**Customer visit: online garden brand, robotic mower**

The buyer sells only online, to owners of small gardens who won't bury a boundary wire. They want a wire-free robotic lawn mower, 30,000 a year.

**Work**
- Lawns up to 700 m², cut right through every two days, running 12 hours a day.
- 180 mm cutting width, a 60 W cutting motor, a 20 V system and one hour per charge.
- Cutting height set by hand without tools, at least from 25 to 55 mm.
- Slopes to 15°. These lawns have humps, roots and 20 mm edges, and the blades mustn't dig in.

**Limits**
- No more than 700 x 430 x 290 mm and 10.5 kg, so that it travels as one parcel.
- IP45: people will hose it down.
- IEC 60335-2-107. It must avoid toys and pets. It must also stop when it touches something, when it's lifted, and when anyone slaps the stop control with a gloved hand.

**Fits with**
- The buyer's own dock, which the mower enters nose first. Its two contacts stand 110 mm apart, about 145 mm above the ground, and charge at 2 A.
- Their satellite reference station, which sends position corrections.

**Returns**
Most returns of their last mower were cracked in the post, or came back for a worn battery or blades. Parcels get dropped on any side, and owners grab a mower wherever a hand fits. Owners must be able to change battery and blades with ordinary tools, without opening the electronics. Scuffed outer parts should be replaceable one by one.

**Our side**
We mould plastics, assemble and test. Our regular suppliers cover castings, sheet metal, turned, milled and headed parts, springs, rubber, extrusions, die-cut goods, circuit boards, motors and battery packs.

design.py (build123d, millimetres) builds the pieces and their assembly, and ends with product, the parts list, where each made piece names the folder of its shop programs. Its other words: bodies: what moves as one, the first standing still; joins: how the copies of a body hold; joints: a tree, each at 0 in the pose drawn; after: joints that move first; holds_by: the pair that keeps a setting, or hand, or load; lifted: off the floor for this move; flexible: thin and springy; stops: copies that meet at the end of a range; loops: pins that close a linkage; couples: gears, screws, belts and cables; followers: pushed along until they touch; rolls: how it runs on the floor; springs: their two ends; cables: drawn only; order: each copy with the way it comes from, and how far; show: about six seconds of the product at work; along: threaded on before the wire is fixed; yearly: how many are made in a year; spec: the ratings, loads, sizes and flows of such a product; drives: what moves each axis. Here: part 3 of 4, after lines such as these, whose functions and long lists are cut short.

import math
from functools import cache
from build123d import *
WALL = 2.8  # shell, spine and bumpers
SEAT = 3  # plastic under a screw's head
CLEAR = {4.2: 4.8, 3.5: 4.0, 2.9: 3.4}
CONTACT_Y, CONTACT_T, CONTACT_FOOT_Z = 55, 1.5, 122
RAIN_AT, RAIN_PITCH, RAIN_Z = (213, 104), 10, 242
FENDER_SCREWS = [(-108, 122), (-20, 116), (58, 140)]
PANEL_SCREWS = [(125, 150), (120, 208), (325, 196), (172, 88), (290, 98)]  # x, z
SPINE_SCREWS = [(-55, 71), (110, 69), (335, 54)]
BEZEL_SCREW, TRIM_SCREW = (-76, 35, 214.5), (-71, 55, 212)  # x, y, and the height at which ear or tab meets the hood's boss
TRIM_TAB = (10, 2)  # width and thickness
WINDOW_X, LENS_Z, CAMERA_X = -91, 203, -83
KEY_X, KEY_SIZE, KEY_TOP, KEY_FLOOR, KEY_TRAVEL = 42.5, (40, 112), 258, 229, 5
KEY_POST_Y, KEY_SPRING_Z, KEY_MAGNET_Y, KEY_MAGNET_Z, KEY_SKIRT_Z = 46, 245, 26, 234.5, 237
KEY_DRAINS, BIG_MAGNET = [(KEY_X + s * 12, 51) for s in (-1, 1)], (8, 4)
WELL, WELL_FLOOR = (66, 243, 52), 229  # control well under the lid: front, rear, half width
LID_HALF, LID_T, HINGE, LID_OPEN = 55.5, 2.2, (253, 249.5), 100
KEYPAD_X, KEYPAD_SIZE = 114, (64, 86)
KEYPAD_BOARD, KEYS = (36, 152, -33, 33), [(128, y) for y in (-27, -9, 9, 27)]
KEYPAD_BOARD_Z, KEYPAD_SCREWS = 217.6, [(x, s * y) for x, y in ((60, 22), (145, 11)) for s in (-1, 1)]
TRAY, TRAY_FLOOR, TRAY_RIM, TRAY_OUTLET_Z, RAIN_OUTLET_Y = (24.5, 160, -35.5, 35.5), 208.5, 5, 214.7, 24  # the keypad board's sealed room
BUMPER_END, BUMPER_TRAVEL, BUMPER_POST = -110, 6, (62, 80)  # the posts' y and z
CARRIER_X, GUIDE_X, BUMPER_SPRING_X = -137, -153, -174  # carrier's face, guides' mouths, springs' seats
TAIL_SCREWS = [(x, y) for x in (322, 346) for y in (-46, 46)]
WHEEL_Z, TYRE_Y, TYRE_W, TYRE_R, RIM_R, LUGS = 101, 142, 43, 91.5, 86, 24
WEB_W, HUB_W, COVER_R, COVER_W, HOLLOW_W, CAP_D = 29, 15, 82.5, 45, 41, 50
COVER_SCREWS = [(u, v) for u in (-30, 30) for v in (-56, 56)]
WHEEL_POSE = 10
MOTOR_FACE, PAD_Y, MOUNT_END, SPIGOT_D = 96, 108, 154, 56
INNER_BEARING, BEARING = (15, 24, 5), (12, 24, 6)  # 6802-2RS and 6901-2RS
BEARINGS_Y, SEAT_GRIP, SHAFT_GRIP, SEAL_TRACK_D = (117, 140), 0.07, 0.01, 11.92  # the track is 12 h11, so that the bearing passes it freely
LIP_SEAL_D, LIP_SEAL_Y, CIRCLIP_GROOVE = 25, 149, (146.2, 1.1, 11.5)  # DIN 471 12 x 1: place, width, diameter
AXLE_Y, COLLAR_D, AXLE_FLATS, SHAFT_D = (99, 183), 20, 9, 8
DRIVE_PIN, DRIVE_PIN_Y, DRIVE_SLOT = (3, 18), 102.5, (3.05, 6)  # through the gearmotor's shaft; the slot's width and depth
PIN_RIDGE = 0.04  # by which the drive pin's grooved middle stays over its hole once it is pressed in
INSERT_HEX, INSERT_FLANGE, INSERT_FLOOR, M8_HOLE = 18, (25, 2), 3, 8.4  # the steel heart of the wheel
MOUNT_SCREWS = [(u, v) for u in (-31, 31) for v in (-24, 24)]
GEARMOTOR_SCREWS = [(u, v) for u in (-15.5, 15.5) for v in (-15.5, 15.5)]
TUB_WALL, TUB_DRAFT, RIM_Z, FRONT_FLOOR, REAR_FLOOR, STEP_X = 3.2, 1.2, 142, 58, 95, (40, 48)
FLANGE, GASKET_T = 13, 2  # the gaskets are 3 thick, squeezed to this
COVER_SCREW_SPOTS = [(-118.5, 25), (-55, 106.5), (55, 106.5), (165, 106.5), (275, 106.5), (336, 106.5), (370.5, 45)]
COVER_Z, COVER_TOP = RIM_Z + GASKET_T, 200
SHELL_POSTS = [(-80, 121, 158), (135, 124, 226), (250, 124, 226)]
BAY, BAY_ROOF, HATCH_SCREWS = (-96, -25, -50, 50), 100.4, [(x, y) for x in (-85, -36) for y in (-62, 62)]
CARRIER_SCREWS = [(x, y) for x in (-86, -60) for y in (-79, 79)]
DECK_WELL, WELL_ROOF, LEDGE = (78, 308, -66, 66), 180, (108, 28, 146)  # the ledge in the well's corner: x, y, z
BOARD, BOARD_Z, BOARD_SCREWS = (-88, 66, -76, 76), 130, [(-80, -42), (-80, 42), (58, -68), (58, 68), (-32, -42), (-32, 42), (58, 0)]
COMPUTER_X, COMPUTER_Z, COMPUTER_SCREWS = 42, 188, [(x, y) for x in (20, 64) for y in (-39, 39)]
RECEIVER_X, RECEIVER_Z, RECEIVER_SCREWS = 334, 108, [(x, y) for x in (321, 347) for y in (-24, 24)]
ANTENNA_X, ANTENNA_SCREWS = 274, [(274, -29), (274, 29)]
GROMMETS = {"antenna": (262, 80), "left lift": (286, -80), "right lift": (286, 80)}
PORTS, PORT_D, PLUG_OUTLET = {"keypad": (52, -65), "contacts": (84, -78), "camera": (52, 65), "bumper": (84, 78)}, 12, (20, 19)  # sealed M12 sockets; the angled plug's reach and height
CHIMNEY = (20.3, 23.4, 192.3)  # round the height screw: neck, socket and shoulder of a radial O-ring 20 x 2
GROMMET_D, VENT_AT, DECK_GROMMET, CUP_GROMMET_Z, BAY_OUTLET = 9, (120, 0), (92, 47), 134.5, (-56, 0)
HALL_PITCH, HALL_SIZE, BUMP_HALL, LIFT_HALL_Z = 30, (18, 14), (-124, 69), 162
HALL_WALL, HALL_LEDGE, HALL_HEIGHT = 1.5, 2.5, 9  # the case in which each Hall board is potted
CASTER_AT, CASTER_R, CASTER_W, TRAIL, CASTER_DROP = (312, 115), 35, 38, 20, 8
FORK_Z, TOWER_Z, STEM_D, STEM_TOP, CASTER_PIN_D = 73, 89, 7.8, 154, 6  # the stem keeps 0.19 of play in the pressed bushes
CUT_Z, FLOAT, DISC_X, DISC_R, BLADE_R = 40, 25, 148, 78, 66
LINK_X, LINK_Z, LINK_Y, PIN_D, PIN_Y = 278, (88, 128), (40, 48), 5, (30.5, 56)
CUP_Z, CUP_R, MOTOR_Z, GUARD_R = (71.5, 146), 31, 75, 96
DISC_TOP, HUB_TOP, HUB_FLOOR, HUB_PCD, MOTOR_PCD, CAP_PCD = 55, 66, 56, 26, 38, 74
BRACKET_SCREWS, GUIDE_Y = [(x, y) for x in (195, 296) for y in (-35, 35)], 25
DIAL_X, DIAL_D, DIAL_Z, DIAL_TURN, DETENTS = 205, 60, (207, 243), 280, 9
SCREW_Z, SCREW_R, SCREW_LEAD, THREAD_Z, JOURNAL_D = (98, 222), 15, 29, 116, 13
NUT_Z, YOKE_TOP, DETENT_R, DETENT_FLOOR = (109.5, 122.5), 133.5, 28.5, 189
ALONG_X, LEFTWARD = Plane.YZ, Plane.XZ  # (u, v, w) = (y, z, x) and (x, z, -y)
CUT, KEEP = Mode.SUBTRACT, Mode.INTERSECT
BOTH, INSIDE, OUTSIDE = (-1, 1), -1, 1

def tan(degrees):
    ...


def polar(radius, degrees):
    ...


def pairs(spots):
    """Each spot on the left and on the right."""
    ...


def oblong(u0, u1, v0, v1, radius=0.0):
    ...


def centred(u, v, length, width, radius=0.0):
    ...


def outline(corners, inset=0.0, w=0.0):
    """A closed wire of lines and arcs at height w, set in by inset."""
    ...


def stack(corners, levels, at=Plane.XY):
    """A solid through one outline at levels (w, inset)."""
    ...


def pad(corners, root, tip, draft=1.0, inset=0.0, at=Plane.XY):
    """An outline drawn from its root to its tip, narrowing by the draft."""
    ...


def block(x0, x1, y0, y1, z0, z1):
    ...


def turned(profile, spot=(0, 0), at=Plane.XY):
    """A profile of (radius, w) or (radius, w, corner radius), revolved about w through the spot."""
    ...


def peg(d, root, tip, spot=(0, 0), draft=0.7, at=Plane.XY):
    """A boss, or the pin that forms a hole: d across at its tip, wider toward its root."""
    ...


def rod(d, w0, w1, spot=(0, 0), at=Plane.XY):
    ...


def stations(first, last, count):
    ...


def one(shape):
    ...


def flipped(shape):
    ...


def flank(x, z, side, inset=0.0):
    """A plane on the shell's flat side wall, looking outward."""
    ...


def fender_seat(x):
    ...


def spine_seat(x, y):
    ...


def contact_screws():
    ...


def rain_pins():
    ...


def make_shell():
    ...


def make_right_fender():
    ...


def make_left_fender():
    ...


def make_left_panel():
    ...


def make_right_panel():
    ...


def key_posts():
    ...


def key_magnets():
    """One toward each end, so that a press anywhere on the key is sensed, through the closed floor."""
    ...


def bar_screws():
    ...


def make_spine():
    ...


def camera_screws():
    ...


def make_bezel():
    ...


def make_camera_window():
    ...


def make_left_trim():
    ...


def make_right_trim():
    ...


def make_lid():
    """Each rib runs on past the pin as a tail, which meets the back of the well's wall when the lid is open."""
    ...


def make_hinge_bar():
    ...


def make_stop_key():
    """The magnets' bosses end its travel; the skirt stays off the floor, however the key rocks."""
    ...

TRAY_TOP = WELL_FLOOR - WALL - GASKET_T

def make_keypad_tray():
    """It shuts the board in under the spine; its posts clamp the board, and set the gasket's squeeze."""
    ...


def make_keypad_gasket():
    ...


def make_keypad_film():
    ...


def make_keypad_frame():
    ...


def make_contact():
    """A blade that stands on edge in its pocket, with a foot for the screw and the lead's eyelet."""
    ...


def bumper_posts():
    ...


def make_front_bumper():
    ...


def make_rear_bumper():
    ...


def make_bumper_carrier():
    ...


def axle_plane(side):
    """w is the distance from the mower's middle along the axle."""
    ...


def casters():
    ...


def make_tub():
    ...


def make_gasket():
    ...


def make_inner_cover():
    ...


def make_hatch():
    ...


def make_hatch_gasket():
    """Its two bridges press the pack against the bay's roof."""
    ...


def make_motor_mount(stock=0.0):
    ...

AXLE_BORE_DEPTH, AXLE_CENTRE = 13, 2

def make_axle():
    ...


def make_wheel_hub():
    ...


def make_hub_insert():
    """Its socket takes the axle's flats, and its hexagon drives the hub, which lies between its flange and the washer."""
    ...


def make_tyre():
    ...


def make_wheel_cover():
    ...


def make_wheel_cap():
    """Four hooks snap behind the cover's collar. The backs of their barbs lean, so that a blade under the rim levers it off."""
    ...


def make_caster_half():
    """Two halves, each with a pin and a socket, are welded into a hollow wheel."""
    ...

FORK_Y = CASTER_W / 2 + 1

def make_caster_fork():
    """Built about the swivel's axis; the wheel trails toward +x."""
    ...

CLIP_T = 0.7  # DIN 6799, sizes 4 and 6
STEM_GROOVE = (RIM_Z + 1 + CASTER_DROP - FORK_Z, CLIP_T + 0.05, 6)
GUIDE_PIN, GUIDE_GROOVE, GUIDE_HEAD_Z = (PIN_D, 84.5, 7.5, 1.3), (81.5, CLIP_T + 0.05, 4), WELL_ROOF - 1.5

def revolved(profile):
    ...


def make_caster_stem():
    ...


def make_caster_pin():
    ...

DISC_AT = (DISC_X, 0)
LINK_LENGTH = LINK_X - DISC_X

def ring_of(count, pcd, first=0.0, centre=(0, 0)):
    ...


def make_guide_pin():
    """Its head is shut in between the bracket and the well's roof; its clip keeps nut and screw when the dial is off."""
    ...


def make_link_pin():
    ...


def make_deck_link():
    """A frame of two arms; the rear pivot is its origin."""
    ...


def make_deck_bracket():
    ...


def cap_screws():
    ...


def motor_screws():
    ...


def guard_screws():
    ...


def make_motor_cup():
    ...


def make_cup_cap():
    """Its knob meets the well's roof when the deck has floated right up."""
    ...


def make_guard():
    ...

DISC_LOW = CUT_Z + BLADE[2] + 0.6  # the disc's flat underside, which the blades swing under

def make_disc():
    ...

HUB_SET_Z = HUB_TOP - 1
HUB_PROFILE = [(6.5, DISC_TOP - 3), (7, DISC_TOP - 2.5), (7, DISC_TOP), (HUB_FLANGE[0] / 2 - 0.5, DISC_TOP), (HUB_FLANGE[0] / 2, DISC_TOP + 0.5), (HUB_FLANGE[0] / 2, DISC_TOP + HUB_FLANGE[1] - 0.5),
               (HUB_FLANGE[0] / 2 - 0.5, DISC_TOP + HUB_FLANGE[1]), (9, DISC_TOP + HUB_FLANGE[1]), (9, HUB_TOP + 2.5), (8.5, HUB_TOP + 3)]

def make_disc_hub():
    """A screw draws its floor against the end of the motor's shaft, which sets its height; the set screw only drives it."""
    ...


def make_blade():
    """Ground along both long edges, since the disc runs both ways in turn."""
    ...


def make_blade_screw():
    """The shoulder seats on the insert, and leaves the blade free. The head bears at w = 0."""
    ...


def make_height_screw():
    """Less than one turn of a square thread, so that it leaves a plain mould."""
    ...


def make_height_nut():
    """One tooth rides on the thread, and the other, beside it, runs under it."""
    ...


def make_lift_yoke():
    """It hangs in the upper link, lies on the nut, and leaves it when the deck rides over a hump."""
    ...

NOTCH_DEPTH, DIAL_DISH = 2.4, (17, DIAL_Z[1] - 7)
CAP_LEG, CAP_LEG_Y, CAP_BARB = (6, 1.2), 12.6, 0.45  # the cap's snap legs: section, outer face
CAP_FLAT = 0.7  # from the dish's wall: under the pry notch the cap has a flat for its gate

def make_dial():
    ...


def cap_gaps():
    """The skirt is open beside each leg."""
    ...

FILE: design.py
def make_dial_cap():
    """Two legs snap under the dial's floor; a blade in the notch levers it out."""
    (dish, floor), (width, t), y = DIAL_DISH, CAP_LEG, CAP_LEG_Y
    leg = [(y - t - 0.15, floor + 3), (y, floor + 3), (y, floor - 2.45), (y + CAP_BARB, floor - 2.8), (y + CAP_BARB, floor - 3.1), (y - 0.3, floor - 5), (y - t, floor - 5)]
    with BuildPart() as cap:
        add(turned([(0, floor + 5), (dish - 0.4, floor + 4.6, 0.8), (dish - 0.3, floor + 0.5), (dish - 0.6, floor), (dish - 2.2, floor), (dish - 2.3, floor + 2.8), (0, floor + 2.8)]))
        add(cap_gaps() + [pad(centred(dish, 0, 3, 7, 1), floor + 6, floor + 2.2), block(dish - CAP_FLAT, dish, -5, 5, floor - 1, floor + 6)], mode=CUT)
        hook = one(pad([(*p, 0) for p in leg], -width, width, 0, at=ALONG_X) & pad(centred(0, y, width, 10), floor + 3, floor - 6))
        add([hook, flipped(hook)])
    return cap.part


# ---------------------------------------------------------------- boards and springs


def bare_board(size, holes):
    with BuildPart() as board:
        with BuildSketch():
            add(Face(outline(oblong(*size, BOARD_CORNER))))
            for spot in holes:
                with Locations(spot):
                    Circle(BOARD_HOLE / 2, mode=CUT)
        extrude(amount=BOARD_T)
    return board.part


BOARD_T, BOARD_HOLE, BOARD_CORNER = 1.6, 3.2, 3
HALL_BOARD = (-HALL_SIZE[0] / 2, HALL_SIZE[0] / 2, -HALL_SIZE[1] / 2, HALL_SIZE[1] / 2)
HALL_HOLES = [(s * HALL_PITCH / 2, 0) for s in BOTH]
# where each cable's keyed plug sits on the main board and under the keypad board, and where the Hall board's lead is soldered
SOCKETS = {"battery": (-80, 24), "contacts": (-80, -24), "left wheel": (45, -50), "right wheel": (45, 49), "blade": (45, 0), "keypad": (-72, -69), "computer": (-53, -69),
           "receiver": (-39, -69), "left lift": (-78, -59), "right lift": (-66, -59), "bumper": (-54, -59)}
KEYPAD_SOCKET, RAIN_SOCKET, DISPLAY_X = (43, 0), (145, RAIN_OUTLET_Y), KEYPAD_X - 12
HALL_LEAD, HALL_SENSOR, HALL_CAPACITOR, HALL_RESISTOR = (0, -3.5), (0, 4), (-4, 3), (0, 0.3)


def make_main_board():
    return bare_board(BOARD, BOARD_SCREWS)


def make_keypad_board():
    return bare_board(KEYPAD_BOARD, KEYPAD_SCREWS)


def make_hall_board():
    return bare_board(HALL_BOARD, [])


def hall_room(low, high):
    """What the board and the resin fill, between two heights."""
    return stack(oblong(*HALL_BOARD, BOARD_CORNER), [(z, -0.2 - (z - HALL_LEDGE) * tan(1)) for z in (low, high)])


def make_hall_case():
    plan = oblong(*HALL_BOARD, BOARD_CORNER)
    with BuildPart() as case:
        add(pad(plan, 0, HALL_HEIGHT, 1, -0.4 - HALL_WALL))
        add(pad(centred(0, 0, HALL_PITCH + 8, 8, 3.9), 0, 2))
        add([hall_room(HALL_LEDGE, HALL_HEIGHT + 1), pad(plan, HALL_LEDGE + 1, HALL_WALL, 1, 0.6)], mode=CUT)
        add([rod(CLEAR[2.9], -1, 3, spot) for spot in HALL_HOLES], mode=CUT)
    return case.part


def make_potting():
    """The resin over the board's copper and mask, round its parts and its lead."""
    with BuildPart() as resin:
        add(hall_room(HALL_LEDGE + BOARD_T + 0.05, HALL_HEIGHT - 0.5))
        add(rod(4, 0, HALL_HEIGHT, HALL_LEAD), mode=CUT)
        with BuildSketch(Plane.XY.offset(HALL_LEDGE + BOARD_T)):
            for spot, size in ((HALL_SENSOR, (3.5, 3)), (HALL_CAPACITOR, (1.6, 3)), (HALL_RESISTOR, (3, 1.6))):
                with Locations(spot):
                    Rectangle(*size)
        extrude(amount=1.8, mode=CUT)
    return resin.part


def tube(outer, inner, length):
    with BuildPart() as piece:
        with BuildSketch():
            Circle(outer / 2)
            Circle(inner / 2, mode=CUT)
        extrude(amount=length)
    return piece.part


BALL_D = 5
BALL_Z = DIAL_Z[0] + NOTCH_DEPTH - BALL_D / 2 * math.sqrt(2)
DECK_SPRING_Y = (LINK_Y[1] + PIN_Y[1]) / 2
# wire, outside, active coils, free length, fitted length; but for the deck's spring
KEY_SPRING = (0.8, 10, 5, 21, KEY_SPRING_Z - KEY_FLOOR)
BUMPER_SPRING = (1.1, 13.5, 5, 26, GUIDE_X - BUMPER_SPRING_X)
DETENT_SPRING = (0.6, 4.8, 10, 18.5, round(BALL_Z - math.sqrt(BALL_D**2 - 3.6**2) / 2 - DETENT_FLOOR, 2))
# Close wound, with 2.1 to 3.5 N of initial tension and 0.1 N/mm: the pair lifts 2.3 to 3.7 N of the deck's 8.3, so the yoke stays on the nut.
DECK_SPRING = (0.8, 7.5, 118, 107, round(math.hypot(LINK_LENGTH, LINK_Z[1] - LINK_Z[0]) - PIN_D, 2))


def coil(wire, outer, coils, free, fitted):
    return tube(outer, outer - 2 * wire, fitted)


def make_key_spring():
    return coil(*KEY_SPRING)


def make_bumper_spring():
    return coil(*BUMPER_SPRING)


def make_detent_spring():
    return coil(*DETENT_SPRING)

def make_deck_spring():
    return coil(*DECK_SPRING)



SHAFT_FLAT = 3.5
SHAFT_END = AXLE_Y[0] + AXLE_BORE_DEPTH - 1


def make_gearmotor():
    """Brushless motor with Hall sensors behind a planetary reducer, 36 across."""
    face = MOTOR_FACE
    with BuildPart() as case:
        add(turned([(0, 12), (15, 12), (17.5, 14), (17.5, 52), (18, 52), (18, face - 4), (27, face - 4), (27, face), (11, face), (11, face + 2), (4.05, face + 2), (4.05, face - 14), (0, face - 14)]))
        add([rod(CLEAR[2.9], face - 5, face + 1, spot) for spot in GEARMOTOR_SCREWS], mode=CUT)
    return case.part


def make_gearmotor_shaft():
    with BuildPart() as shaft:
        add(turned([(0, MOTOR_FACE - 13.9), (4, MOTOR_FACE - 13.9), (4, SHAFT_END - 0.5), (3.5, SHAFT_END), (0, SHAFT_END)]))
        add(rod(DRIVE_PIN[0], -5, 5, (0, DRIVE_PIN_Y), ALONG_X), mode=CUT)
    return shaft.part


MOTOR_LENGTH, MOTOR_THREAD, MOTOR_OUTLET, SHAFT_THREAD = 55, 8, 10, 11


def make_blade_motor():
    """Its lead leaves the end cap sideways, in line with the cup's grommet."""
    z, top = MOTOR_Z, MOTOR_Z + MOTOR_LENGTH
    with BuildPart() as case:
        add(turned([(4.05, z - 2.5), (11, z - 2.5), (11, z), (24, z), (24, top - 2), (22, top), (0, top), (0, top - 3), (4.05, top - 3), (4.05, top - 10), (12.5, top - 10), (12.5, z + 11), (4.05, z + 11)]))
        add(pad(oblong(MOTOR_OUTLET, MOTOR_OUTLET + 9, -5, 5, 1), top - 1, CUP_GROMMET_Z + 4, 0))
        add([rod(4, z - 1, z + MOTOR_THREAD, spot) for spot in ring_of(6, MOTOR_PCD)], mode=CUT)
    return case.part


def make_blade_rotor():
    z, top, end = MOTOR_Z, MOTOR_Z + MOTOR_LENGTH, HUB_FLOOR
    with BuildPart() as rotor:
        add(turned([(0, end), (3.5, end), (4, end + 0.5), (4, z + 11.1), (12, z + 11.1), (12, top - 10.1), (4, top - 10.1), (4, top - 4), (0, top - 4)]))
        add([block(SHAFT_FLAT, 5, -5, 5, end + 4, HUB_TOP + 3), rod(4, end - 1, end + SHAFT_THREAD)], mode=CUT)
    return rotor.part


PACK_SOCKET_Z = BAY_ROOF + 8


def make_battery():
    """Ten 18650 cells in two layers, with protection board and thermistor, in a closed case."""
    with BuildPart() as pack:
        add(pad(oblong(*BAY, 5), FRONT_FLOOR, BAY_ROOF, 0, 0.7))
        fillet(pack.faces().sort_by(Axis.Z)[-1].edges(), 3)
        add(pad(centred(*BAY_OUTLET, 6, 12, 1), BAY_ROOF, PACK_SOCKET_Z, 0))
    return pack.part


def make_camera():
    with BuildPart() as camera:
        add([pad(centred(0, LENS_Z, 39, 20, 2), CAMERA_X, CAMERA_X + 1.5, 0, at=ALONG_X), pad(centred(0, LENS_Z, 22, 20, 2), CAMERA_X + 1, CAMERA_X + 12, 0, at=ALONG_X)])
        add(turned([(0, CAMERA_X + 1), (6.1, CAMERA_X + 1), (6.1, WINDOW_X + 0.3), (4, WINDOW_X + 0.3), (3, WINDOW_X + 1.2), (0, WINDOW_X + 0.5)], (0, LENS_Z), ALONG_X))
        add([rod(2.5, CAMERA_X - 1, CAMERA_X + 2, spot, ALONG_X) for spot in camera_screws()], mode=CUT)
    return camera.part


def make_computer():
    """A module with Wi-Fi and Bluetooth, over its finned heat spreader."""
    z = COMPUTER_Z - BOARD_T
    with BuildPart() as module:
        add([pad(centred(COMPUTER_X, 0, 52, 86, 3), z, COMPUTER_Z, 0), pad(centred(COMPUTER_X, 0, 46, 56), z - 5, z, 0)])
        add([pad(centred(COMPUTER_X, y, 46, 2), z - 14, z - 5, 0) for y in stations(-27, 27, 10)] + [pad(centred(COMPUTER_X, s * 36, 22, 6), z - 6, z, 0) for s in BOTH])
        add([rod(BOARD_HOLE, z - 1, z + 3, spot) for spot in COMPUTER_SCREWS], mode=CUT)
    return module.part


def make_receiver():
    z = RECEIVER_Z + BOARD_T
    with BuildPart() as module:
        add([pad(centred(RECEIVER_X, 0, 35, 57, 3), RECEIVER_Z, z, 0), pad(centred(RECEIVER_X, 0, 22, 17), z, z + 3, 0)])
        add([rod(6.4, z, z + 9, (RECEIVER_X, 20)), pad(centred(RECEIVER_X, -20, 12, 6), z, z + 6, 0)])
        add([rod(BOARD_HOLE, z - 3, z + 1, spot) for spot in RECEIVER_SCREWS], mode=CUT)
    return module.part


def make_antenna():
    with BuildPart() as antenna:
        add(pad(centred(ANTENNA_X, 0, 44, 46, 8), COVER_TOP, COVER_TOP + 15, 4))
        fillet(antenna.faces().sort_by(Axis.Z)[-1].edges(), 3)
        add(pad(centred(ANTENNA_X, 0, 12, 68, 5), COVER_TOP, COVER_TOP + 2, 0))
        add([rod(CLEAR[2.9], COVER_TOP - 1, COVER_TOP + 3, spot) for spot in ANTENNA_SCREWS], mode=CUT)
    return antenna.part


def make_tapping_screw(d, length):
    head, high = 1.9 * d, 0.83 * d
    with BuildPart() as screw:
        add(revolved([(0, high), (0.62 * d, high), (head / 2, 0.48 * d), (head / 2, 0), (d / 2, 0), (d / 2, 0.8 * d - length), (0.1 * d, -length), (0, -length)]))
        add([pad(centred(0, 0, a * d, b * d), high + 1, high / 2, 0) for a, b in ((0.9, 0.2), (0.2, 0.9))], mode=CUT)
    return screw.part


def hexagon(flats, z0, z1):
    return pad([(*polar(flats / math.sqrt(3), a), 0) for a in range(0, 360, 60)], z0, z1, 0)


def make_button_screw(d, length):
    with BuildPart() as screw:
        add(revolved([(0, 0.55 * d), (0.4 * d, 0.55 * d), (0.86 * d, 0.22 * d), (0.95 * d, 0.08 * d), (0.95 * d, 0), (d / 2, 0), (d / 2, 0.12 * d - length), (0.38 * d, -length), (0, -length)]))
        add(hexagon(0.63 * d, 0.22 * d, d), mode=CUT)
    return screw.part


def make_set_screw(d, length):
    with BuildPart() as screw:
        add(revolved([(0, 0), (d / 2, 0), (d / 2, 0.12 * d - length), (0.38 * d, -length), (0, -length)]))
        add(hexagon(d / 2, -d / 2, 1), mode=CUT)
    return screw.part


def make_nut(d, flats, high, collar=0.0):
    with BuildPart() as nut:
        add(hexagon(flats, 0, high))
        if collar:
            add(peg(flats * 0.8, high, high + collar, draft=20))
        Cylinder(d / 2, 40, mode=CUT)
    return nut.part


def make_clip(groove, outside):
    with BuildPart() as clip:
        with BuildSketch():
            Circle(outside / 2)
            Circle(groove / 2, mode=CUT)
            with Locations((5, 0)):
                Rectangle(10, 0.85 * groove, mode=CUT)
        extrude(amount=CLIP_T)
    return clip.part


def make_grooved_pin(d, length):
    """ISO 8742: the ridges of three grooves along its middle third grip a drilled hole, and its ends are plain."""
    r, ridge, third = d / 2, (d + PIN_RIDGE) / 2, length / 3
    middle = [(r, third), (ridge, third + 0.5), (ridge, 2 * third - 0.5), (r, 2 * third)]  # the ridges as a band
    return revolved([(0, 0), (r - 0.3, 0), (r, 0.3), *middle, (r, length - 0.3), (r - 0.3, length), (0, length)])


PORT_BODY, PORT_TOP = 11, 13  # below and above the cover's outer face


def make_port():
    """It comes from inside, with its leads on; its flange carries an O-ring."""
    r = PORT_D / 2
    return revolved([(0, -PORT_BODY), (r, -PORT_BODY), (r, -SEAT - 3), (r + 2, -SEAT - 3), (r + 2, -SEAT), (r, -SEAT), (r, PORT_TOP), (0, PORT_TOP)])


def make_plug():
    """Angled, and moulded onto its cable; its ring screws onto the socket."""
    r, (reach, height) = PORT_D / 2, PLUG_OUTLET
    with BuildPart() as plug:
        add(turned([(r, 7), (r + 1.5, 7), (r + 1.5, PORT_TOP + 2), (r + 0.5, PORT_TOP + 2), (r + 0.5, height + 5.5, 3), (0, height + 5.5), (0, PORT_TOP), (r, PORT_TOP)]))
        add(peg(7, 0, reach, (0, height), 2, ALONG_X))
    return plug.part


def make_circlip():
    with BuildPart() as clip:
        with BuildSketch():
            Circle(7.5)
            with Locations((7.2, 0)):
                RectangleRounded(3.8, 7.6, 1.2)
            Circle(CIRCLIP_GROOVE[2] / 2, mode=CUT)
            with Locations((7, 0)):
                Rectangle(6, 1.2, mode=CUT)
            with Locations((7.2, -2.2), (7.2, 2.2)):
                Circle(0.85, mode=CUT)
        extrude(amount=1)
    return clip.part


def make_o_ring(bore, cord):
    with BuildPart() as ring:
        Torus((bore + cord) / 2, cord / 2)
    return ring.part


def make_lip_seal():
    """Its rubber jacket is 0.25 oversize."""
    r, big = BEARING[0] / 2, LIP_SEAL_D / 2
    return revolved([(big - 0.2, 0), (big + 0.12, 0.8), (big + 0.12, 4.2), (big, 5), (r + 0.6, 5), (r, 4.4), (r + 0.8, 3), (r - 0.15, 1.6), (r + 0.8, 0.4), (r + 2.2, 0.4), (r + 2.2, 3.4), (big - 1.6, 3.4), (big - 1.6, 0)])


def make_bush():
    """The flange bears at w = 0."""
    return revolved([(4.03, 1), (7.5, 1), (7.5, 0), (5, 0), (5, -9), (4.03, -9)])


def make_grommet(wall, bore):
    """Drawn as fitted, stretched round its cable."""
    r = GROMMET_D / 2
    return revolved([(bore / 2, 2.5), (r, 2.5), (r + 2, 1), (r + 2, 0), (r, 0), (r, -wall), (r + 0.7, -wall), (r - 0.8, -wall - 2.5), (bore / 2, -wall - 2.5)])


def make_vent():
    return revolved([(0, 0), (9.5, 0), (9.5, 0.4), (0, 0.4)])


def make_disc_magnet(d, height):
    return revolved([(0, 0), (d / 2, 0), (d / 2, height), (0, height)])


def make_ball():
    with BuildPart() as ball:
        Sphere(BALL_D / 2)
    return ball.part


# ---------------------------------------------------------------- places

UP, DOWN, FORE, AFT = (0, 0, 1), (0, 0, -1), (-1, 0, 0), (1, 0, 0)


def aim(x, y, z, way=UP):
    """A place whose own z points that way: for a screw, toward its head."""
    return Plane((x, y, z), x_dir=(0, 1, 0) if way[0] else (1, 0, 0), z_dir=way).location


def on_axle(side, w=0.0, turn=0.0):
    return axle_plane(side).location * Pos(0, 0, w) * Rot(0, 0, -side * turn)


def on_wheel(side, w=0.0):
    return on_axle(side, TYRE_Y + w, WHEEL_POSE)


def on_caster(side, x=0.0, y=0.0, z=0.0, way=UP):
    return aim(CASTER_AT[0] + x, side * CASTER_AT[1] + y, z, way)


def link_pins():
    return [aim(x, s * PIN_Y[1], z, (0, -s, 0)) for x, z in [(x, z) for x in (LINK_X, DISC_X) for z in LINK_Z[::-1]] + [(DIAL_X, LINK_Z[1])] for s in BOTH]


def deck_spring_ends(side):
    rear, front = Vector(LINK_X, side * DECK_SPRING_Y, LINK_Z[1]), Vector(DISC_X, side * DECK_SPRING_Y, LINK_Z[0])
    way = (front - rear).normalized()
    return rear + way * PIN_D / 2, front - way * PIN_D / 2


def blade_places():
    return [Pos(DISC_X, 0, CUT_Z) * Rot(0, 0, a) * Pos(BLADE_R, 0) for a in (0, 120, 240)]


def hall_places():
    """The two lift sensors, and the bumper's."""
    return [aim(*spot, LIFT_HALL_Z) for spot in casters()] + [Pos(BUMP_HALL[0], 0, BUMP_HALL[1]) * Rot(0, 0, 90)]


def plug_place(name):
    return Pos(*PORTS[name], COVER_TOP) * Rot(0, 0, 180 * (name == "bumper"))


def panel_screw(x, z, side):
    return aim(x, flank(x, z, side, WALL).origin.Y - side * 0.16, z, (0, -side, 0))


OVER, AT_DIAL, AT_DISC = Rot(180, 0, 0), Pos(DIAL_X, 0), Pos(DISC_X, 0)
KEY_WASHER_Z = KEY_FLOOR - WALL

if __name__ == "__main__":
    t42, t35, t29, t29l, t22 = (make_tapping_screw(*size) for size in ((4.2, 13), (3.5, 13), (2.9, 9.5), (2.9, 13), (2.2, 6.5)))
    m4x8, m4x10, m4x12, m3x8 = (make_button_screw(*size) for size in ((4, 8), (4, 10), (4, 12), (3, 8)))
    magnet, big_magnet, bush, grommet, clip = make_disc_magnet(6, 3), make_disc_magnet(*BIG_MAGNET), make_bush(), make_grommet(SEAT, 4), make_clip(STEM_GROOVE[2], 12)
    contact, hall, link, link_pin, blade, blade_screw = make_contact(), make_hall_board(), make_deck_link(), make_link_pin(), make_blade(), make_blade_screw()
    mount, axle, hub, tyre, wheel_cover, wheel_cap = make_motor_mount(), make_axle(), make_wheel_hub(), make_tyre(), make_wheel_cover(), make_wheel_cap()
    gearmotor, gear_shaft, lip_seal, big_ring = make_gearmotor(), make_gearmotor_shaft(), make_lip_seal(), make_o_ring(58, 2)
    fork, stem, caster_half, caster_pin = make_caster_fork(), make_caster_stem(), make_caster_half(), make_caster_pin()
    key_spring, bumper_spring, deck_spring = make_key_spring(), make_bumper_spring(), make_deck_spring()
    inner_ring, outer_ring, insert = tube(15.8, BEARING[0], BEARING[2]), tube(BEARING[1], 15.8, BEARING[2]), revolved([(2, 0), (2.5, 0), (2.5, -6), (2, -6)])
    assembly = Compound(children=[
        Location() * make_tub(),  # Tub-1
        Pos(0, 0, RIM_Z - 0.5) * make_gasket(),  # Gasket-1
        Location() * make_inner_cover(),  # Inner cover-1
        *[aim(*spot, COVER_Z + SEAT) * t35 for spot in pairs(COVER_SCREW_SPOTS)],  # Cover screw
        aim(DIAL_X, 0, CHIMNEY[2] + 1) * make_o_ring(20, 2),  # Chimney seal-1
        *[aim(*spot, COVER_TOP) * grommet for name, spot in GROMMETS.items() if name != "antenna"],  # Grommet
        aim(*GROMMETS["antenna"], COVER_TOP) * make_grommet(SEAT, 3),  # Coax grommet-1
        *[aim(*spot, COVER_TOP) * port for port in [make_port()] for spot in PORTS.values()],  # Panel socket
        *[aim(*spot, COVER_TOP) * nut for nut in [make_nut(PORT_D, 15, 3)] for spot in PORTS.values()],  # Socket nut
        *[plug_place(name) * plug for plug in [make_plug()] for name in PORTS],  # Plug
        aim(*VENT_AT, COVER_TOP) * make_vent(),  # Vent-1
        Location() * make_battery(),  # Battery-1
        Pos(0, 0, FRONT_FLOOR - GASKET_T) * make_hatch_gasket(),  # Hatch gasket-1
        Location() * make_hatch(),  # Hatch-1
        *[aim(*spot, FRONT_FLOOR - GASKET_T - SEAT, DOWN) * t35 for spot in HATCH_SCREWS],  # Hatch screw
        Pos(0, 0, BOARD_Z) * make_main_board(),  # Main board-1
        *[aim(*spot, BOARD_Z + BOARD_T) * t29 for spot in BOARD_SCREWS],  # Board screw
        Location() * make_computer(),  # Vision computer-1
        *[aim(*spot, COMPUTER_Z - BOARD_T, DOWN) * t29 for spot in COMPUTER_SCREWS],  # Computer screw
        Location() * make_receiver(),  # RTK receiver-1
        *[aim(*spot, RECEIVER_Z + BOARD_T) * t29 for spot in RECEIVER_SCREWS],  # Receiver screw
        Location() * make_antenna(),  # RTK antenna-1
        *[aim(*spot, COVER_TOP + 2) * t29 for spot in ANTENNA_SCREWS],  # Antenna screw
        *[place * case for case in [make_hall_case()] for place in hall_places()],  # Hall case
        *[place * Pos(0, 0, HALL_LEDGE) * hall for place in hall_places()],  # Hall board
        *[place * resin for resin in [make_potting()] for place in hall_places()],  # Potting
        *[place * Pos(*spot, 2) * t29 for place in hall_places() for spot in HALL_HOLES],  # Hall screw

        *[on_axle(s) * mount for s in BOTH],  # Motor mount
        *[on_axle(s, PAD_Y + 0.75) * big_ring for s in BOTH],  # Mount seal
        *[on_axle(s, PAD_Y + 3.5) * Pos(*spot) * t42 for s in BOTH for spot in MOUNT_SCREWS],  # Mount screw
        *[on_axle(s) * gearmotor for s in BOTH],  # Gearmotor
        *[on_axle(s, 0, WHEEL_POSE) * gear_shaft for s in BOTH],  # Gearmotor shaft
        *[on_axle(s, MOTOR_FACE - 4) * Pos(*spot) * OVER * t29l for s in BOTH for spot in GEARMOTOR_SCREWS],  # Gearmotor screw
        *[on_axle(s, BEARINGS_Y[0]) * ring for ring in [tube(INNER_BEARING[1], 17.9, INNER_BEARING[2])] for s in BOTH],  # Inboard outer ring
        *[on_axle(s, BEARINGS_Y[0]) * ring for ring in [tube(17.9, *INNER_BEARING[::2])] for s in BOTH],  # Inboard inner ring
        *[on_axle(s, BEARINGS_Y[1]) * outer_ring for s in BOTH],  # Bearing outer ring
        *[on_axle(s, BEARINGS_Y[1]) * inner_ring for s in BOTH],  # Bearing inner ring
        *[on_axle(s, CIRCLIP_GROOVE[0] + 0.05) * circlip for circlip in [make_circlip()] for s in BOTH],  # Circlip
        *[on_axle(s, LIP_SEAL_Y) * lip_seal for s in BOTH],  # Lip seal
        *[on_axle(s, 0, WHEEL_POSE) * axle for s in BOTH],  # Axle
        *[on_axle(s, 0, WHEEL_POSE) * aim(-DRIVE_PIN[1] / 2, 0, DRIVE_PIN_Y, AFT) * pin for pin in [make_grooved_pin(*DRIVE_PIN)] for s in BOTH],  # Drive pin
        *[on_wheel(s) * hub for s in BOTH],  # Wheel hub
        *[on_wheel(s) * heart for heart in [make_hub_insert()] for s in BOTH],  # Hub insert
        *[on_axle(s, TYRE_Y) * tyre for s in BOTH],  # Tyre
        *[on_wheel(s) * wheel_cover for s in BOTH],  # Wheel cover
        *[on_wheel(s, WEB_W - 3) * Pos(*spot) * OVER * t35 for s in BOTH for spot in COVER_SCREWS],  # Wheel cover screw
        *[on_wheel(s, WEB_W) * washer for washer in [tube(24, M8_HOLE, 2)] for s in BOTH],  # Wheel washer
        *[on_wheel(s, WEB_W + 2) * nut for nut in [make_nut(8, 13, 6.8, 2.4)] for s in BOTH],  # Wheel nut
        *[on_wheel(s) * wheel_cap for s in BOTH],  # Wheel cap

        *[on_caster(s, z=z, way=way) * bush for s in BOTH for z, way in ((RIM_Z, UP), (TOWER_Z, DOWN))],  # Caster bush
        *[on_caster(s) * fork for s in BOTH],  # Caster fork
        *[on_caster(s, z=FORK_Z) * stem for s in BOTH],  # Caster stem
        *[on_caster(s, z=FORK_Z + STEM_GROOVE[0]) * clip for s in BOTH],  # Stem clip
        *[on_caster(s, z=STEM_TOP) * magnet for s in BOTH],  # Magnet
        *[on_caster(s, TRAIL, 0, CASTER_R, (0, half, 0)) * caster_half for s in BOTH for half in BOTH],  # Caster wheel half
        *[on_caster(s, TRAIL, s * (FORK_Y + 3.8), CASTER_R, (0, -s, 0)) * caster_pin for s in BOTH],  # Caster pin

        Location() * make_deck_bracket(),  # Deck bracket-1
        *[aim(*spot, WELL_ROOF - SEAT, DOWN) * t42 for spot in BRACKET_SCREWS],  # Bracket screw
        *[aim(DIAL_X, s * GUIDE_Y, GUIDE_HEAD_Z, DOWN) * pin for pin in [make_guide_pin()] for s in BOTH],  # Guide pin
        *[aim(DIAL_X, s * GUIDE_Y, GUIDE_HEAD_Z - GUIDE_GROOVE[0] - GUIDE_GROOVE[1]) * ring for ring in [make_clip(GUIDE_GROOVE[2], 9)] for s in BOTH],  # Guide clip
        *[Pos(LINK_X, 0, z) * link for z in LINK_Z[::-1]],  # Deck link
        *[place * link_pin for place in link_pins()],  # Link pin
        *[Plane(a, z_dir=b - a).location * deck_spring for a, b in map(deck_spring_ends, BOTH)],  # Deck spring
        Location() * make_motor_cup(),  # Motor cup-1
        aim(*DISC_AT, CUP_Z[1] + 0.75) * big_ring,  # Cup seal-1
        Location() * make_cup_cap(),  # Cup cap-1
        *[aim(*spot, CUP_Z[1] + 3.6) * t29 for spot in cap_screws()],  # Cap screw
        aim(DISC_X - CUP_R - 0.5, 0, CUP_GROMMET_Z, FORE) * make_grommet(4.2, 5),  # Cup grommet-1
        aim(*DECK_GROMMET, LEDGE[2], DOWN) * make_grommet(TUB_WALL, 5),  # Well grommet-1
        aim(*DISC_AT, MOTOR_Z + 1) * make_o_ring(47, 2),  # Motor seal-1
        AT_DISC * make_blade_motor(),  # Blade motor-1
        AT_DISC * make_blade_rotor(),  # Blade rotor-1
        *[aim(*spot, CUP_Z[0], DOWN) * m4x10 for spot in motor_screws()],  # Motor screw
        Location() * make_guard(),  # Guard-1
        *[aim(*spot, CUP_Z[0] - 2.5, DOWN) * m4x12 for spot in guard_screws()],  # Guard screw
        AT_DISC * make_disc_hub(),  # Disc hub-1
        aim(*DISC_AT, HUB_PROFILE[0][1], DOWN) * m4x12,  # Hub screw-1
        aim(DISC_X + SHAFT_FLAT + 5, 0, HUB_SET_Z, AFT) * make_set_screw(4, 5),  # Hub set screw-1
        AT_DISC * make_disc(),  # Disc-1
        *[aim(*spot, DISC_TOP - 3, DOWN) * m4x8 for spot in ring_of(3, HUB_PCD, 60, DISC_AT)],  # Disc screw
        *[place * Pos(0, 0, DISC_LOW - CUT_Z + 6) * insert for place in blade_places()],  # Blade insert
        *[place * blade for place in blade_places()],  # Blade
        *[place * OVER * blade_screw for place in blade_places()],  # Blade screw

        AT_DIAL * make_height_screw(),  # Height screw-1
        AT_DIAL * make_height_nut(),  # Height nut-1
        AT_DIAL * make_lift_yoke(),  # Lift yoke-1
        AT_DIAL * make_dial(),  # Dial-1
        aim(DIAL_X, 0, SCREW_Z[1] + SEAT) * t42,  # Dial screw-1
        AT_DIAL * make_dial_cap(),  # Dial cap-1
        Pos(DIAL_X + DETENT_R, 0, DETENT_FLOOR) * make_detent_spring(),  # Detent spring-1
        Pos(DIAL_X + DETENT_R, 0, BALL_Z) * make_ball(),  # Detent ball-1

        Location() * make_bumper_carrier(),  # Bumper carrier-1
        *[aim(*spot, FRONT_FLOOR - SEAT, DOWN) * t42 for spot in CARRIER_SCREWS],  # Carrier screw
        Location() * make_front_bumper(),  # Front bumper-1
        *[aim(BUMPER_SPRING_X, *spot, AFT) * bumper_spring for spot in bumper_posts()],  # Bumper spring
        *[aim(CARRIER_X + SEAT, *spot, AFT) * washer for washer in [tube(12, 4.3, 1)] for spot in bumper_posts()],  # Bumper washer
        *[aim(CARRIER_X + SEAT, *spot, AFT) * insert for spot in bumper_posts()],  # Bumper insert
        *[aim(CARRIER_X + SEAT + 1, *spot, AFT) * m4x8 for spot in bumper_posts()],  # Bumper screw
        aim(CARRIER_X - BUMPER_TRAVEL - BIG_MAGNET[1], 0, BUMPER_POST[1], AFT) * big_magnet,  # Bumper magnet-1
        Location() * make_rear_bumper(),  # Rear bumper-1
        *[aim(*spot, REAR_FLOOR - SEAT, DOWN) * t42 for spot in TAIL_SCREWS],  # Tail screw

        Location() * make_shell(),  # Shell-1
        *[aim(x, s * y, z - SEAT, DOWN) * t42 for x, y, z in SHELL_POSTS for s in BOTH],  # Shell screw
        Location() * make_left_fender(),  # Left fender-1
        Location() * make_right_fender(),  # Right fender-1
        *[aim(x, y, fender_seat(x) - SEAT, DOWN) * t35 for x, y in pairs(FENDER_SCREWS)],  # Fender screw
        Location() * make_left_panel(),  # Left panel-1
        Location() * make_right_panel(),  # Right panel-1
        *[panel_screw(*spot, s) * t35 for s in BOTH for spot in PANEL_SCREWS],  # Panel screw
        *[Pos(0, s * CONTACT_Y) * contact for s in BOTH],  # Charging contact
        *[aim(*spot, CONTACT_FOOT_Z, DOWN) * t29 for spot in contact_screws()],  # Contact screw
        *[aim(*spot, RAIN_Z) * m3x8 for spot in rain_pins()],  # Rain pin
        *[aim(*spot, RAIN_Z - WALL, DOWN) * nut for nut in [make_nut(3, 5.5, 2.8, 1.2)] for spot in rain_pins()],  # Rain pin nut

        Location() * make_spine(),  # Spine-1
        *[aim(x, y, spine_seat(x, y) - SEAT, DOWN) * t35 for x, y in pairs(SPINE_SCREWS)],  # Spine screw
        Location() * make_bezel(),  # Camera bezel-1
        Location() * make_camera_window(),  # Camera window-1
        Location() * make_camera(),  # Camera-1
        *[aim(CAMERA_X + 1.5, *spot, AFT) * t22 for spot in camera_screws()],  # Camera screw
        Location() * make_left_trim(),  # Left trim-1
        Location() * make_right_trim(),  # Right trim-1
        *[aim(*spot, BEZEL_SCREW[2] - SEAT, DOWN) * t29 for spot in pairs([BEZEL_SCREW[:2]])],  # Bezel screw
        *[aim(*spot, TRIM_SCREW[2] - TRIM_TAB[1], DOWN) * t29 for spot in pairs([TRIM_SCREW[:2]])],  # Trim screw
        Location() * make_stop_key(),  # Stop key-1
        *[aim(*spot, KEY_FLOOR) * key_spring for spot in key_posts()],  # Key spring
        *[aim(*spot, KEY_WASHER_Z, DOWN) * washer for washer in [tube(9, 3.2, 0.8)] for spot in key_posts()],  # Key washer
        *[aim(*spot, KEY_WASHER_Z - 0.8, DOWN) * t29 for spot in key_posts()],  # Key screw
        *[aim(*spot, KEY_MAGNET_Z) * big_magnet for spot in key_magnets()],  # Key magnet
        Pos(0, 0, KEYPAD_BOARD_Z) * make_keypad_board(),  # Keypad board-1
        Location() * make_keypad_tray(),  # Keypad tray-1
        Pos(0, 0, TRAY_TOP) * make_keypad_gasket(),  # Keypad gasket-1
        aim(TRAY[0] - SEAT + 0.15, 0, TRAY_OUTLET_Z, FORE) * grommet,  # Grommet-3
        aim(TRAY[1] + SEAT - 0.15, RAIN_OUTLET_Y, TRAY_OUTLET_Z, AFT) * grommet,  # Grommet-4
        *[aim(*spot, KEYPAD_BOARD_Z - SEAT, DOWN) * washer for washer in [tube(7, 3.2, 0.5)] for spot in KEYPAD_SCREWS],  # Sealing washer
        *[aim(*spot, KEYPAD_BOARD_Z - SEAT - 0.5, DOWN) * t29l for spot in KEYPAD_SCREWS],  # Keypad screw
        Pos(KEYPAD_X, 0, WELL_FLOOR) * make_keypad_film(),  # Keypad film-1
        Pos(KEYPAD_X, 0, WELL_FLOOR) * make_keypad_frame(),  # Keypad frame-1
        Location() * make_lid(),  # Lid-1
        Location() * make_hinge_bar(),  # Hinge bar-1
        *[aim(*spot, HINGE[1] - 5 - WALL, DOWN) * t29 for spot in bar_screws()],  # Hinge screw
    ])


# ---------------------------------------------------------------- product


def copies(piece, *numbers):
    return [f"{piece}-{n}" for n in numbers]


def run(piece, first, last):
    return copies(piece, *range(first, last + 1))


def made(material, finish, name):
    return {name: {"folder": name.lower().replace(" ", "_"), "material": material, "finish": finish}}


def all_made(material, finish, *names):
    return {name: entry for n in names for name, entry in made(material, finish, n).items()}


def bought(what, *names, **more):
    return {name: {"bought": what, **more} for name in names}


def put(names, way=None, travel=30):
    names = [names] if isinstance(names, str) else names
    return {"put": names, "from": list(way), "travel": travel} if way else {"put": names}


def female(d, pitch, start, end):
    return {"male": False, "d": d, "pitch": pitch, "from": list(start), "to": list(end)}


def male(d, pitch, start, end):
    return {**female(d, pitch, start, end), "male": True}


BLACK, GREY, PALE, DARK = "#303032 plastic", "#a9b6c4 plastic", "#cfd2da plastic", "#1e1e20 plastic"
SIDES = ((1, -1, "left"), (2, 1, "right"))
GEARMOTOR = "brushless motor 36 mm, 20 V 15 W, with three Hall sensors and planetary gearbox 76:1, 40 rpm, 2.5 N m, cross-drilled shaft"
BLADE_MOTOR = "brushless motor 48 mm, 20 V 60 W, 3000 rpm, with two ball bearings, shaft seal, tapped shaft and three Hall sensors"
SEALED_BEARING, INBOARD_BEARING = "ball bearing 6901-2RS, 12 x 24 x 6", "ball bearing 6802-2RS, 15 x 24 x 5"
NUT_TRAVEL = SCREW_LEAD * DIAL_TURN / 720
FLOAT_TRAVEL = NUT_TRAVEL + (LINK_X - DIAL_X) * math.tan(math.asin(FLOAT / LINK_LENGTH))  # from the lowest cut


def wheel_drive(n, side, name):
    """The first bearing is pressed onto the axle by its inner ring, and into the mount by its outer ring; the second by both rings,
    with the collar on an anvil. The gearmotor slides in last, and takes no pressing force."""
    out, inward = (0, side, 0), (0, -side, 0)
    pin_way = axle_plane(side).from_local_coords(Vector(*polar(1, -side * WHEEL_POSE), 0)) - axle_plane(side).origin
    return [
        {"group": f"{name} motor", "steps": [put([f"Gearmotor-{n}", f"Gearmotor shaft-{n}"]), put(f"Drive pin-{n}", pin_way, 25)]},
        {"group": f"{name} axle", "steps": [put(f"Axle-{n}"), put([f"Inboard outer ring-{n}", f"Inboard inner ring-{n}"], out, 75)]},
        {"group": f"{name} drive", "steps": [
            put(f"Motor mount-{n}"), put(f"@{name} axle", inward, 95), put([f"Bearing outer ring-{n}", f"Bearing inner ring-{n}"], out, 50),
            {"put": [f"Circlip-{n}"], "in_place": "opened"}, put(f"Lip seal-{n}", out, 40), put(f"@{name} motor", inward),
            put(run("Gearmotor screw", 4 * n - 3, 4 * n), inward, 100), put(f"Mount seal-{n}", inward, 110)]},
        put(f"@{name} drive", out, 110), put(run("Mount screw", 4 * n - 3, 4 * n), out, 80)]


def hall_sensor(n):
    return {"group": f"sensor {n}", "steps": [put(f"Hall case-{n}"), put(f"Hall board-{n}", UP), {"put": [f"Potting-{n}"], "in_place": "poured"}]}

def caster(n, side, name):
    return [
        put(f"Caster bush-{2 * n - 1}", UP), put(f"Caster bush-{2 * n}", DOWN),
        {"group": f"{name} caster wheel", "steps": [put(f"Caster wheel half-{2 * n - 1}"), put(f"Caster wheel half-{2 * n}", (0, 1, 0))]},
        {"group": f"{name} caster", "steps": [put(f"Caster fork-{n}"), put(f"Caster stem-{n}", DOWN, 140), put(f"@{name} caster wheel", DOWN, 60), put(f"Caster pin-{n}", (0, side, 0), 55)]},
        put(f"@{name} caster", DOWN, 80), put(f"Stem clip-{n}", FORE, 15), put(f"Magnet-{n}", UP)]


def wheel(n, side, name):
    out = (0, side, 0)
    return [
        # The tyre is moulded onto the hub, and not slid on
        {"group": f"{name} wheel", "steps": [put([f"Wheel hub-{n}"]), put(f"Tyre-{n}", out, 50), put(f"Hub insert-{n}", (0, -side, 0), 40), put(f"Wheel cover-{n}", out), put(run("Wheel cover screw", 4 * n - 3, 4 * n), (0, -side, 0), 45)]},
        put(f"@{name} wheel", out, 70), put(f"Wheel washer-{n}", out), put(f"Wheel nut-{n}", out), put(f"Wheel cap-{n}", out)]


def pins(first):
    return [put(f"Link pin-{first + k}", (0, side, 0)) for k, side in enumerate(BOTH)]


COVER_GROMMETS = run("Grommet", 1, len(GROMMETS) - 1) + ["Coax grommet-1"]
SPRING_WAY = Vector(LINK_Z[1] - LINK_Z[0], 0, -LINK_LENGTH).normalized()
ORDER = [
    put("Tub-1"), put("Well grommet-1", DOWN, 100),
    *(step for side in SIDES for step in caster(*side) + wheel_drive(*side)),
    {"group": "motor cup", "steps": [
        put("Motor cup-1"), put(["Blade motor-1", "Blade rotor-1"], UP, 100), put(run("Motor screw", 1, 3), DOWN),
        put("Motor seal-1", UP, 90),  # greased, and pushed down the motor's case and through the seat's cone with a sleeve
        put("Cup grommet-1", FORE), put("Cup seal-1", UP), put("Cup cap-1", UP), put(run("Cap screw", 1, 4), UP)]},
    {"group": "deck", "steps": [
        put("Deck bracket-1"), put(run("Guide pin", 1, 2), UP, 90), put("Deck link-1", DOWN, 70), *pins(1), put("Lift yoke-1", DOWN, 70), *pins(9),
        put("Height nut-1", DOWN, 60), {**put("Height screw-1", DOWN, 150), "lead": SCREW_LEAD, "at": [DIAL_X, 0, THREAD_Z]}, put(run("Guide clip", 1, 2), FORE, 15),
        put("Deck link-2", DOWN), *pins(3), put("@motor cup", DOWN, 90), *pins(5), *pins(7), put(run("Deck spring", 1, 2), SPRING_WAY, 60)]},
    put("@deck", DOWN, 170), put(run("Bracket screw", 1, 4), DOWN, 140), put("Guard-1", DOWN, 40), put(run("Guard screw", 1, 3), DOWN, 40), put("Disc hub-1", DOWN), put("Hub screw-1", DOWN), put("Hub set screw-1", AFT, 14),
    put("Main board-1", UP, 80), put(run("Board screw", 1, len(BOARD_SCREWS)), UP, 80), put("RTK receiver-1", UP, 100), put(run("Receiver screw", 1, 4), UP, 100), put("Chimney seal-1", UP, 40), put("Gasket-1", UP, 90),
    *map(hall_sensor, (1, 2, 3)),
    {"group": "cover", "steps": [
        put("Inner cover-1"), put(run("Panel socket", 1, 4), DOWN, 70), put(run("Socket nut", 1, 4), UP), put(COVER_GROMMETS + ["Vent-1"], UP), put("Vision computer-1", DOWN, 60), put(run("Computer screw", 1, 4), DOWN, 60),
        put("RTK antenna-1", UP), put(run("Antenna screw", 1, 2), UP), put("@sensor 1", UP, 70), put("@sensor 2", UP, 70), put(run("Hall screw", 1, 4), UP, 70)]},
    put("@cover", UP, 90), put(run("Cover screw", 1, 14), UP, 90),
    put("Detent spring-1", UP, 45), put("Detent ball-1", UP), put("Dial-1", UP), put("Dial screw-1", UP, 40), put("Dial cap-1", UP),
    {"group": "sprung bumper", "steps": [put("Front bumper-1"), put("Bumper magnet-1", AFT, 50), put(run("Bumper insert", 1, 2), AFT, 50), put(run("Bumper spring", 1, 2), AFT, 70)]},
    {"group": "nose", "steps": [
        put("Bumper carrier-1"), put("@sensor 3", UP, 40), put(run("Hall screw", 5, 6), UP), put("@sprung bumper", FORE, 60), put(run("Bumper washer", 1, 2), AFT, 90), put(run("Bumper screw", 1, 2), AFT, 100)]},
    put("@nose", DOWN, 60), put(run("Carrier screw", 1, 4), DOWN),
    put(run("Plug", 1, 4), UP),  # on their loops, with the shell held over the chassis
    {"group": "camera", "steps": [put("Camera bezel-1"), put("Camera window-1", FORE), put("Camera-1", AFT), put(run("Camera screw", 1, 2), AFT)]},
    {"group": "key", "steps": [put("Stop key-1"), put(run("Key magnet", 1, 2), DOWN), put(run("Key spring", 1, 2), DOWN)]},
    {"group": "tray", "steps": [put("Keypad tray-1"), put("Grommet-3", FORE), put("Grommet-4", AFT), put("Keypad gasket-1", UP), put("Keypad board-1", UP)]},
    {"group": "spine", "steps": [
        put("Spine-1"), put("@camera", DOWN, 70), put(run("Bezel screw", 1, 2), DOWN, 60), put("Left trim-1", (0, -1, 0)), put("Right trim-1", (0, 1, 0)), put(run("Trim screw", 1, 2), DOWN, 60), put("@key", UP, 40), put(run("Key washer", 1, 2), DOWN, 50), put(run("Key screw", 1, 2), DOWN, 60),
        put("@tray", DOWN, 60), put(run("Sealing washer", 1, 4), DOWN, 50), put(run("Keypad screw", 1, 4), DOWN, 60), put("Keypad film-1", UP, 40), put("Keypad frame-1", UP, 40),
        {**put("Lid-1", UP, 40), "turn": {"at": [HINGE[0], 0, HINGE[1]], "axis": [0, 1, 0], "angle": 75}}, put("Hinge bar-1", UP), put(run("Hinge screw", 1, 2), DOWN, 70)]},
    {"group": "shell", "steps": [
        put("Shell-1"), put(run("Charging contact", 1, 2), DOWN, 120), put(run("Contact screw", 1, 2), DOWN, 100), put(run("Rain pin", 1, 2), UP), put(run("Rain pin nut", 1, 2), DOWN, 210),
        put("Left panel-1", (0, -1, 0), 40), put("Right panel-1", (0, 1, 0), 40), put(run("Panel screw", 1, 5), (0, 1, 0), 20), put(run("Panel screw", 6, 10), (0, -1, 0), 20),
        put(["Left fender-1", "Right fender-1"], UP, 140), put(run("Fender screw", 1, 6), DOWN, 200), put("@spine", UP, 90), put(run("Spine screw", 1, 6), DOWN, 210)]},
    put("@shell", UP, 220), put(run("Shell screw", 1, 6), DOWN, 220), put("Rear bumper-1", AFT, 130), put(run("Tail screw", 1, 4), DOWN, 110),
    *(step for side in SIDES for step in wheel(*side)),
    put("Battery-1", DOWN, 110), {"group": "hatch", "steps": [put("Hatch-1"), put("Hatch gasket-1", UP)]}, put("@hatch", DOWN, 70), put(run("Hatch screw", 1, 4), DOWN, 70),
    {"group": "disc", "steps": [put("Disc-1"), put(run("Blade insert", 1, 3), DOWN), put(run("Blade", 1, 3), DOWN), put(run("Blade screw", 1, 3), DOWN)]},
    put("@disc", DOWN, 60), put(run("Disc screw", 1, 3), DOWN, 70),
]

PLUG_Z = BOARD_Z + BOARD_T


def cable(d, finish, *stops):
    """Stops are (x, y, z), then perhaps a direction, then perhaps a body; without a direction the cable runs smoothly through."""
    spots, through = [Vector(stop[:3]) for stop in stops], []
    for k, stop in enumerate(stops):
        way = stop[3] if len(stop) > 3 else ((spots[k] - spots[k - 1]).normalized() + (spots[k + 1] - spots[k]).normalized()).normalized()
        through.append([stop[4] if len(stop) > 4 else "chassis", list(stop[:3]), [round(v, 2) for v in way]])
    return {"d": d, "finish": finish, "through": through}


def plugged(name, dy=0):
    x, y = SOCKETS[name]
    return (x, y + dy, PLUG_Z, UP), (x, y + dy, PLUG_Z + 10, UP)


def up_through(name):
    x, y = GROMMETS[name]
    return (x, y, COVER_TOP - 7, UP), (x, y, COVER_TOP + 3, UP)


def up_to(name):
    return (*PORTS[name], COVER_TOP - PORT_BODY, UP)


def from_plug(name):
    place = plug_place(name)
    return (*(place * Pos(PLUG_OUTLET[0], 0, PLUG_OUTLET[1])).position, tuple(place.x_axis.direction))


def well_loop(y, far, low, high):
    """A hairpin beside the deck's well: with it the cover is held 150 up while the plugs go in."""
    bend = (high - low) / 2
    return (100, y, low, AFT), (far - bend, y, low, AFT), (far, y, low + bend, UP), (far - bend, y, high, FORE), (115, y, high, FORE)


def roof_loop(out, back, z):
    """A hairpin on the cover: with it the shell is held 300 up, or laid beside the chassis."""
    bend = abs(out - back) / 2
    return (140, out, z, AFT), (225, out, z, AFT), (225 + bend, (out + back) / 2, z, LEFT if back < out else RIGHT), (225, back, z, FORE), (24, back, z, FORE)


def into_sensor(n):
    x, y, z = (hall_places()[n - 1] * Pos(*HALL_LEAD, HALL_LEDGE + BOARD_T)).position
    return (x, y, z + 12, DOWN), (x, y, z, DOWN)


LEFT, RIGHT, SHEATH = (0, -1, 0), (0, 1, 0), "black rubber"
POLES = ((1, "red plastic"), (-1, "black plastic"))
RAIN_FORK = (200, 96, 222)
CABLES = [
    # The pack's lead is put through the bay's roof before the board goes in, and its loop lets the plug hang below the bay.
    *(cable(d, finish, *plugged("battery", dy=dy), (-90, 24 + dy, 152, FORE), (-100, 24 + dy, 141, DOWN), (-100, 24 + dy, 126, DOWN), (-88, 24 + dy, 114, AFT), (-32, 24 + dy, 116, AFT),
            (dy - 20, 12, 118, LEFT), (-32, -dy, 120, FORE), (-45, -dy, 120, FORE), (BAY_OUTLET[0], -dy, PACK_SOCKET_Z, DOWN))
      for d, finish, dy in ((2.4, "red plastic", 4), (1.4, "yellow plastic", 0), (2.4, "black plastic", -4))),
    cable(4, SHEATH, *plugged("contacts"), (-62, -32, 158), (10, -66, 170), (60, -78, 156), *well_loop(-78, 190, 146, 174), (97, -78, 174, FORE), up_to("contacts")),
    cable(4, SHEATH, from_plug("contacts"), *roof_loop(-84, -53, 212), (-50, -36, 192), (-100, -20, 167), (-122, -12, 155, FORE)),
    *(cable(1.8, finish, (-122, s - 12, 155, FORE), (-134, s * 14 - 8, 146), (x + 6, y - math.copysign(14, y), CONTACT_FOOT_Z + 2), (x, y - math.copysign(3, y), CONTACT_FOOT_Z - 1, (0, s, 0))) for (s, finish), (x, y) in zip(POLES, contact_screws()[::-1])),
    *(cable(5, SHEATH, *plugged(f"{name} wheel"), (44, s * 52, 150), (42, s * 68, 164, (0, s, 0)), (40, s * 86, 146, DOWN), (40, s * 85, 128), (40, s * 66, 110, (0, -s, 0)), (35, s * 40, 104), (17.5, s * 26, WHEEL_Z, FORE)) for _, s, name in SIDES),
    cable(5, SHEATH, *plugged("blade"), (50, 16, 162), (72, 42, 172), (*DECK_GROMMET, LEDGE[2] + 8, DOWN), (*DECK_GROMMET, LEDGE[2] - 4, DOWN), (89, 24, 118, LEFT, "deck"),
          (DISC_X - CUP_R - 4, 0, CUP_GROMMET_Z, AFT, "deck"), (DISC_X + MOTOR_OUTLET, 0, CUP_GROMMET_Z, AFT, "deck")),
    cable(4, SHEATH, *plugged("keypad"), (-54, -72, 160), (10, -73, 156), (60, -73, 150), *well_loop(-73, 170, 142, 172), (70, -71, 172), up_to("keypad")),
    cable(4, SHEATH, from_plug("keypad"), *roof_loop(-74, -47, 205), (0, -23, 210, RIGHT), (TRAY[0] - 7, 0, TRAY_OUTLET_Z, AFT), (KEYPAD_SOCKET[0] - 6, 0, TRAY_OUTLET_Z, AFT)),
    cable(3.5, SHEATH, *plugged("computer"), (-36, -76, 154), (10, -83, 162), (60, -83, 160), *well_loop(-83, 150, 152, 178), (80, -85, 170), (56, -56, 168), (COMPUTER_X, -36, COMPUTER_Z - BOARD_T - 6, UP)),
    cable(4, SHEATH, (COMPUTER_X, 36, COMPUTER_Z - BOARD_T - 6, DOWN), (47, 50, 168, RIGHT), up_to("camera")),
    cable(4, SHEATH, from_plug("camera"), *roof_loop(74, 47, 205), (-20, 26, 206), (-48, 4, 204), (CAMERA_X + 12, 0, LENS_Z, FORE)),
    cable(3.5, SHEATH, *plugged("receiver"), (-24, -78, 155), (30, -91, 162), (100, -89, 136), (290, -84, 134, AFT), (326, -52, 134), (RECEIVER_X, -20, RECEIVER_Z + BOARD_T + 6, DOWN)),
    cable(3, SHEATH, (RECEIVER_X, 20, RECEIVER_Z + BOARD_T + 9, UP), (330, 52, 138), (296, 79, 142, FORE), (215, 79, 142, FORE), (199, 79, 158, UP), (215, 79, 174, AFT), (248, 80, 178),
          *up_through("antenna"), (262, 68, 214, LEFT), (264, 42, 208), (264, 22, COVER_TOP + 6, LEFT)),
    cable(4, SHEATH, *plugged("bumper"), (-42, -36, 158), (-10, 36, 168), (24, 78, 172), (64, 78, 156), *well_loop(78, 170, 146, 174), (97, 78, 174, FORE), up_to("bumper")),
    cable(4, SHEATH, from_plug("bumper"), (20, 76, 214), (-50, 32, 191), (-100, 18, 167), (-130, 12, 140, DOWN), (-127, 4, 105), *into_sensor(3)),
    *(cable(4, SHEATH, *plugged(f"{name} lift"), (-52, s * 30 - 30, 160), (14, s * 80, 180), (70, s * 90, 174), (130, s * 89, 150), (190, s * 89, 144, AFT), (262, s * 88, 160), *up_through(f"{name} lift"), (298, s * 94, 214),
            *into_sensor(n)) for n, s, name in SIDES),
    cable(4, SHEATH, (RAIN_SOCKET[0] + 6, RAIN_OUTLET_Y, TRAY_OUTLET_Z, AFT), (TRAY[1] + 6, RAIN_OUTLET_Y, TRAY_OUTLET_Z, AFT), (181, 46, 217), (*RAIN_FORK, AFT)),
    *(cable(1.4, finish, (RAIN_FORK[0], RAIN_FORK[1] + s, RAIN_FORK[2], AFT), (x, y, RAIN_Z - 8, UP)) for (s, finish), (x, y) in zip(POLES, rain_pins())),
]

product = {
    "name": "Robotic lawn mower",
    "yearly": 30000,
    "pieces": {
        **all_made("ASA", BLACK, "Shell", "Spine", "Hinge bar"),
        **all_made("ASA", DARK, "Camera bezel"),
        **all_made("ASA", GREY, "Left fender", "Right fender", "Left panel", "Right panel"),
        **all_made("ASA", "#8e99a6 plastic", "Wheel cover", "Wheel cap"),
        **all_made("ASA", PALE, "Front bumper", "Rear bumper", "Left trim", "Right trim"),
        **all_made("ASA", "#f0383c plastic", "Stop key"),
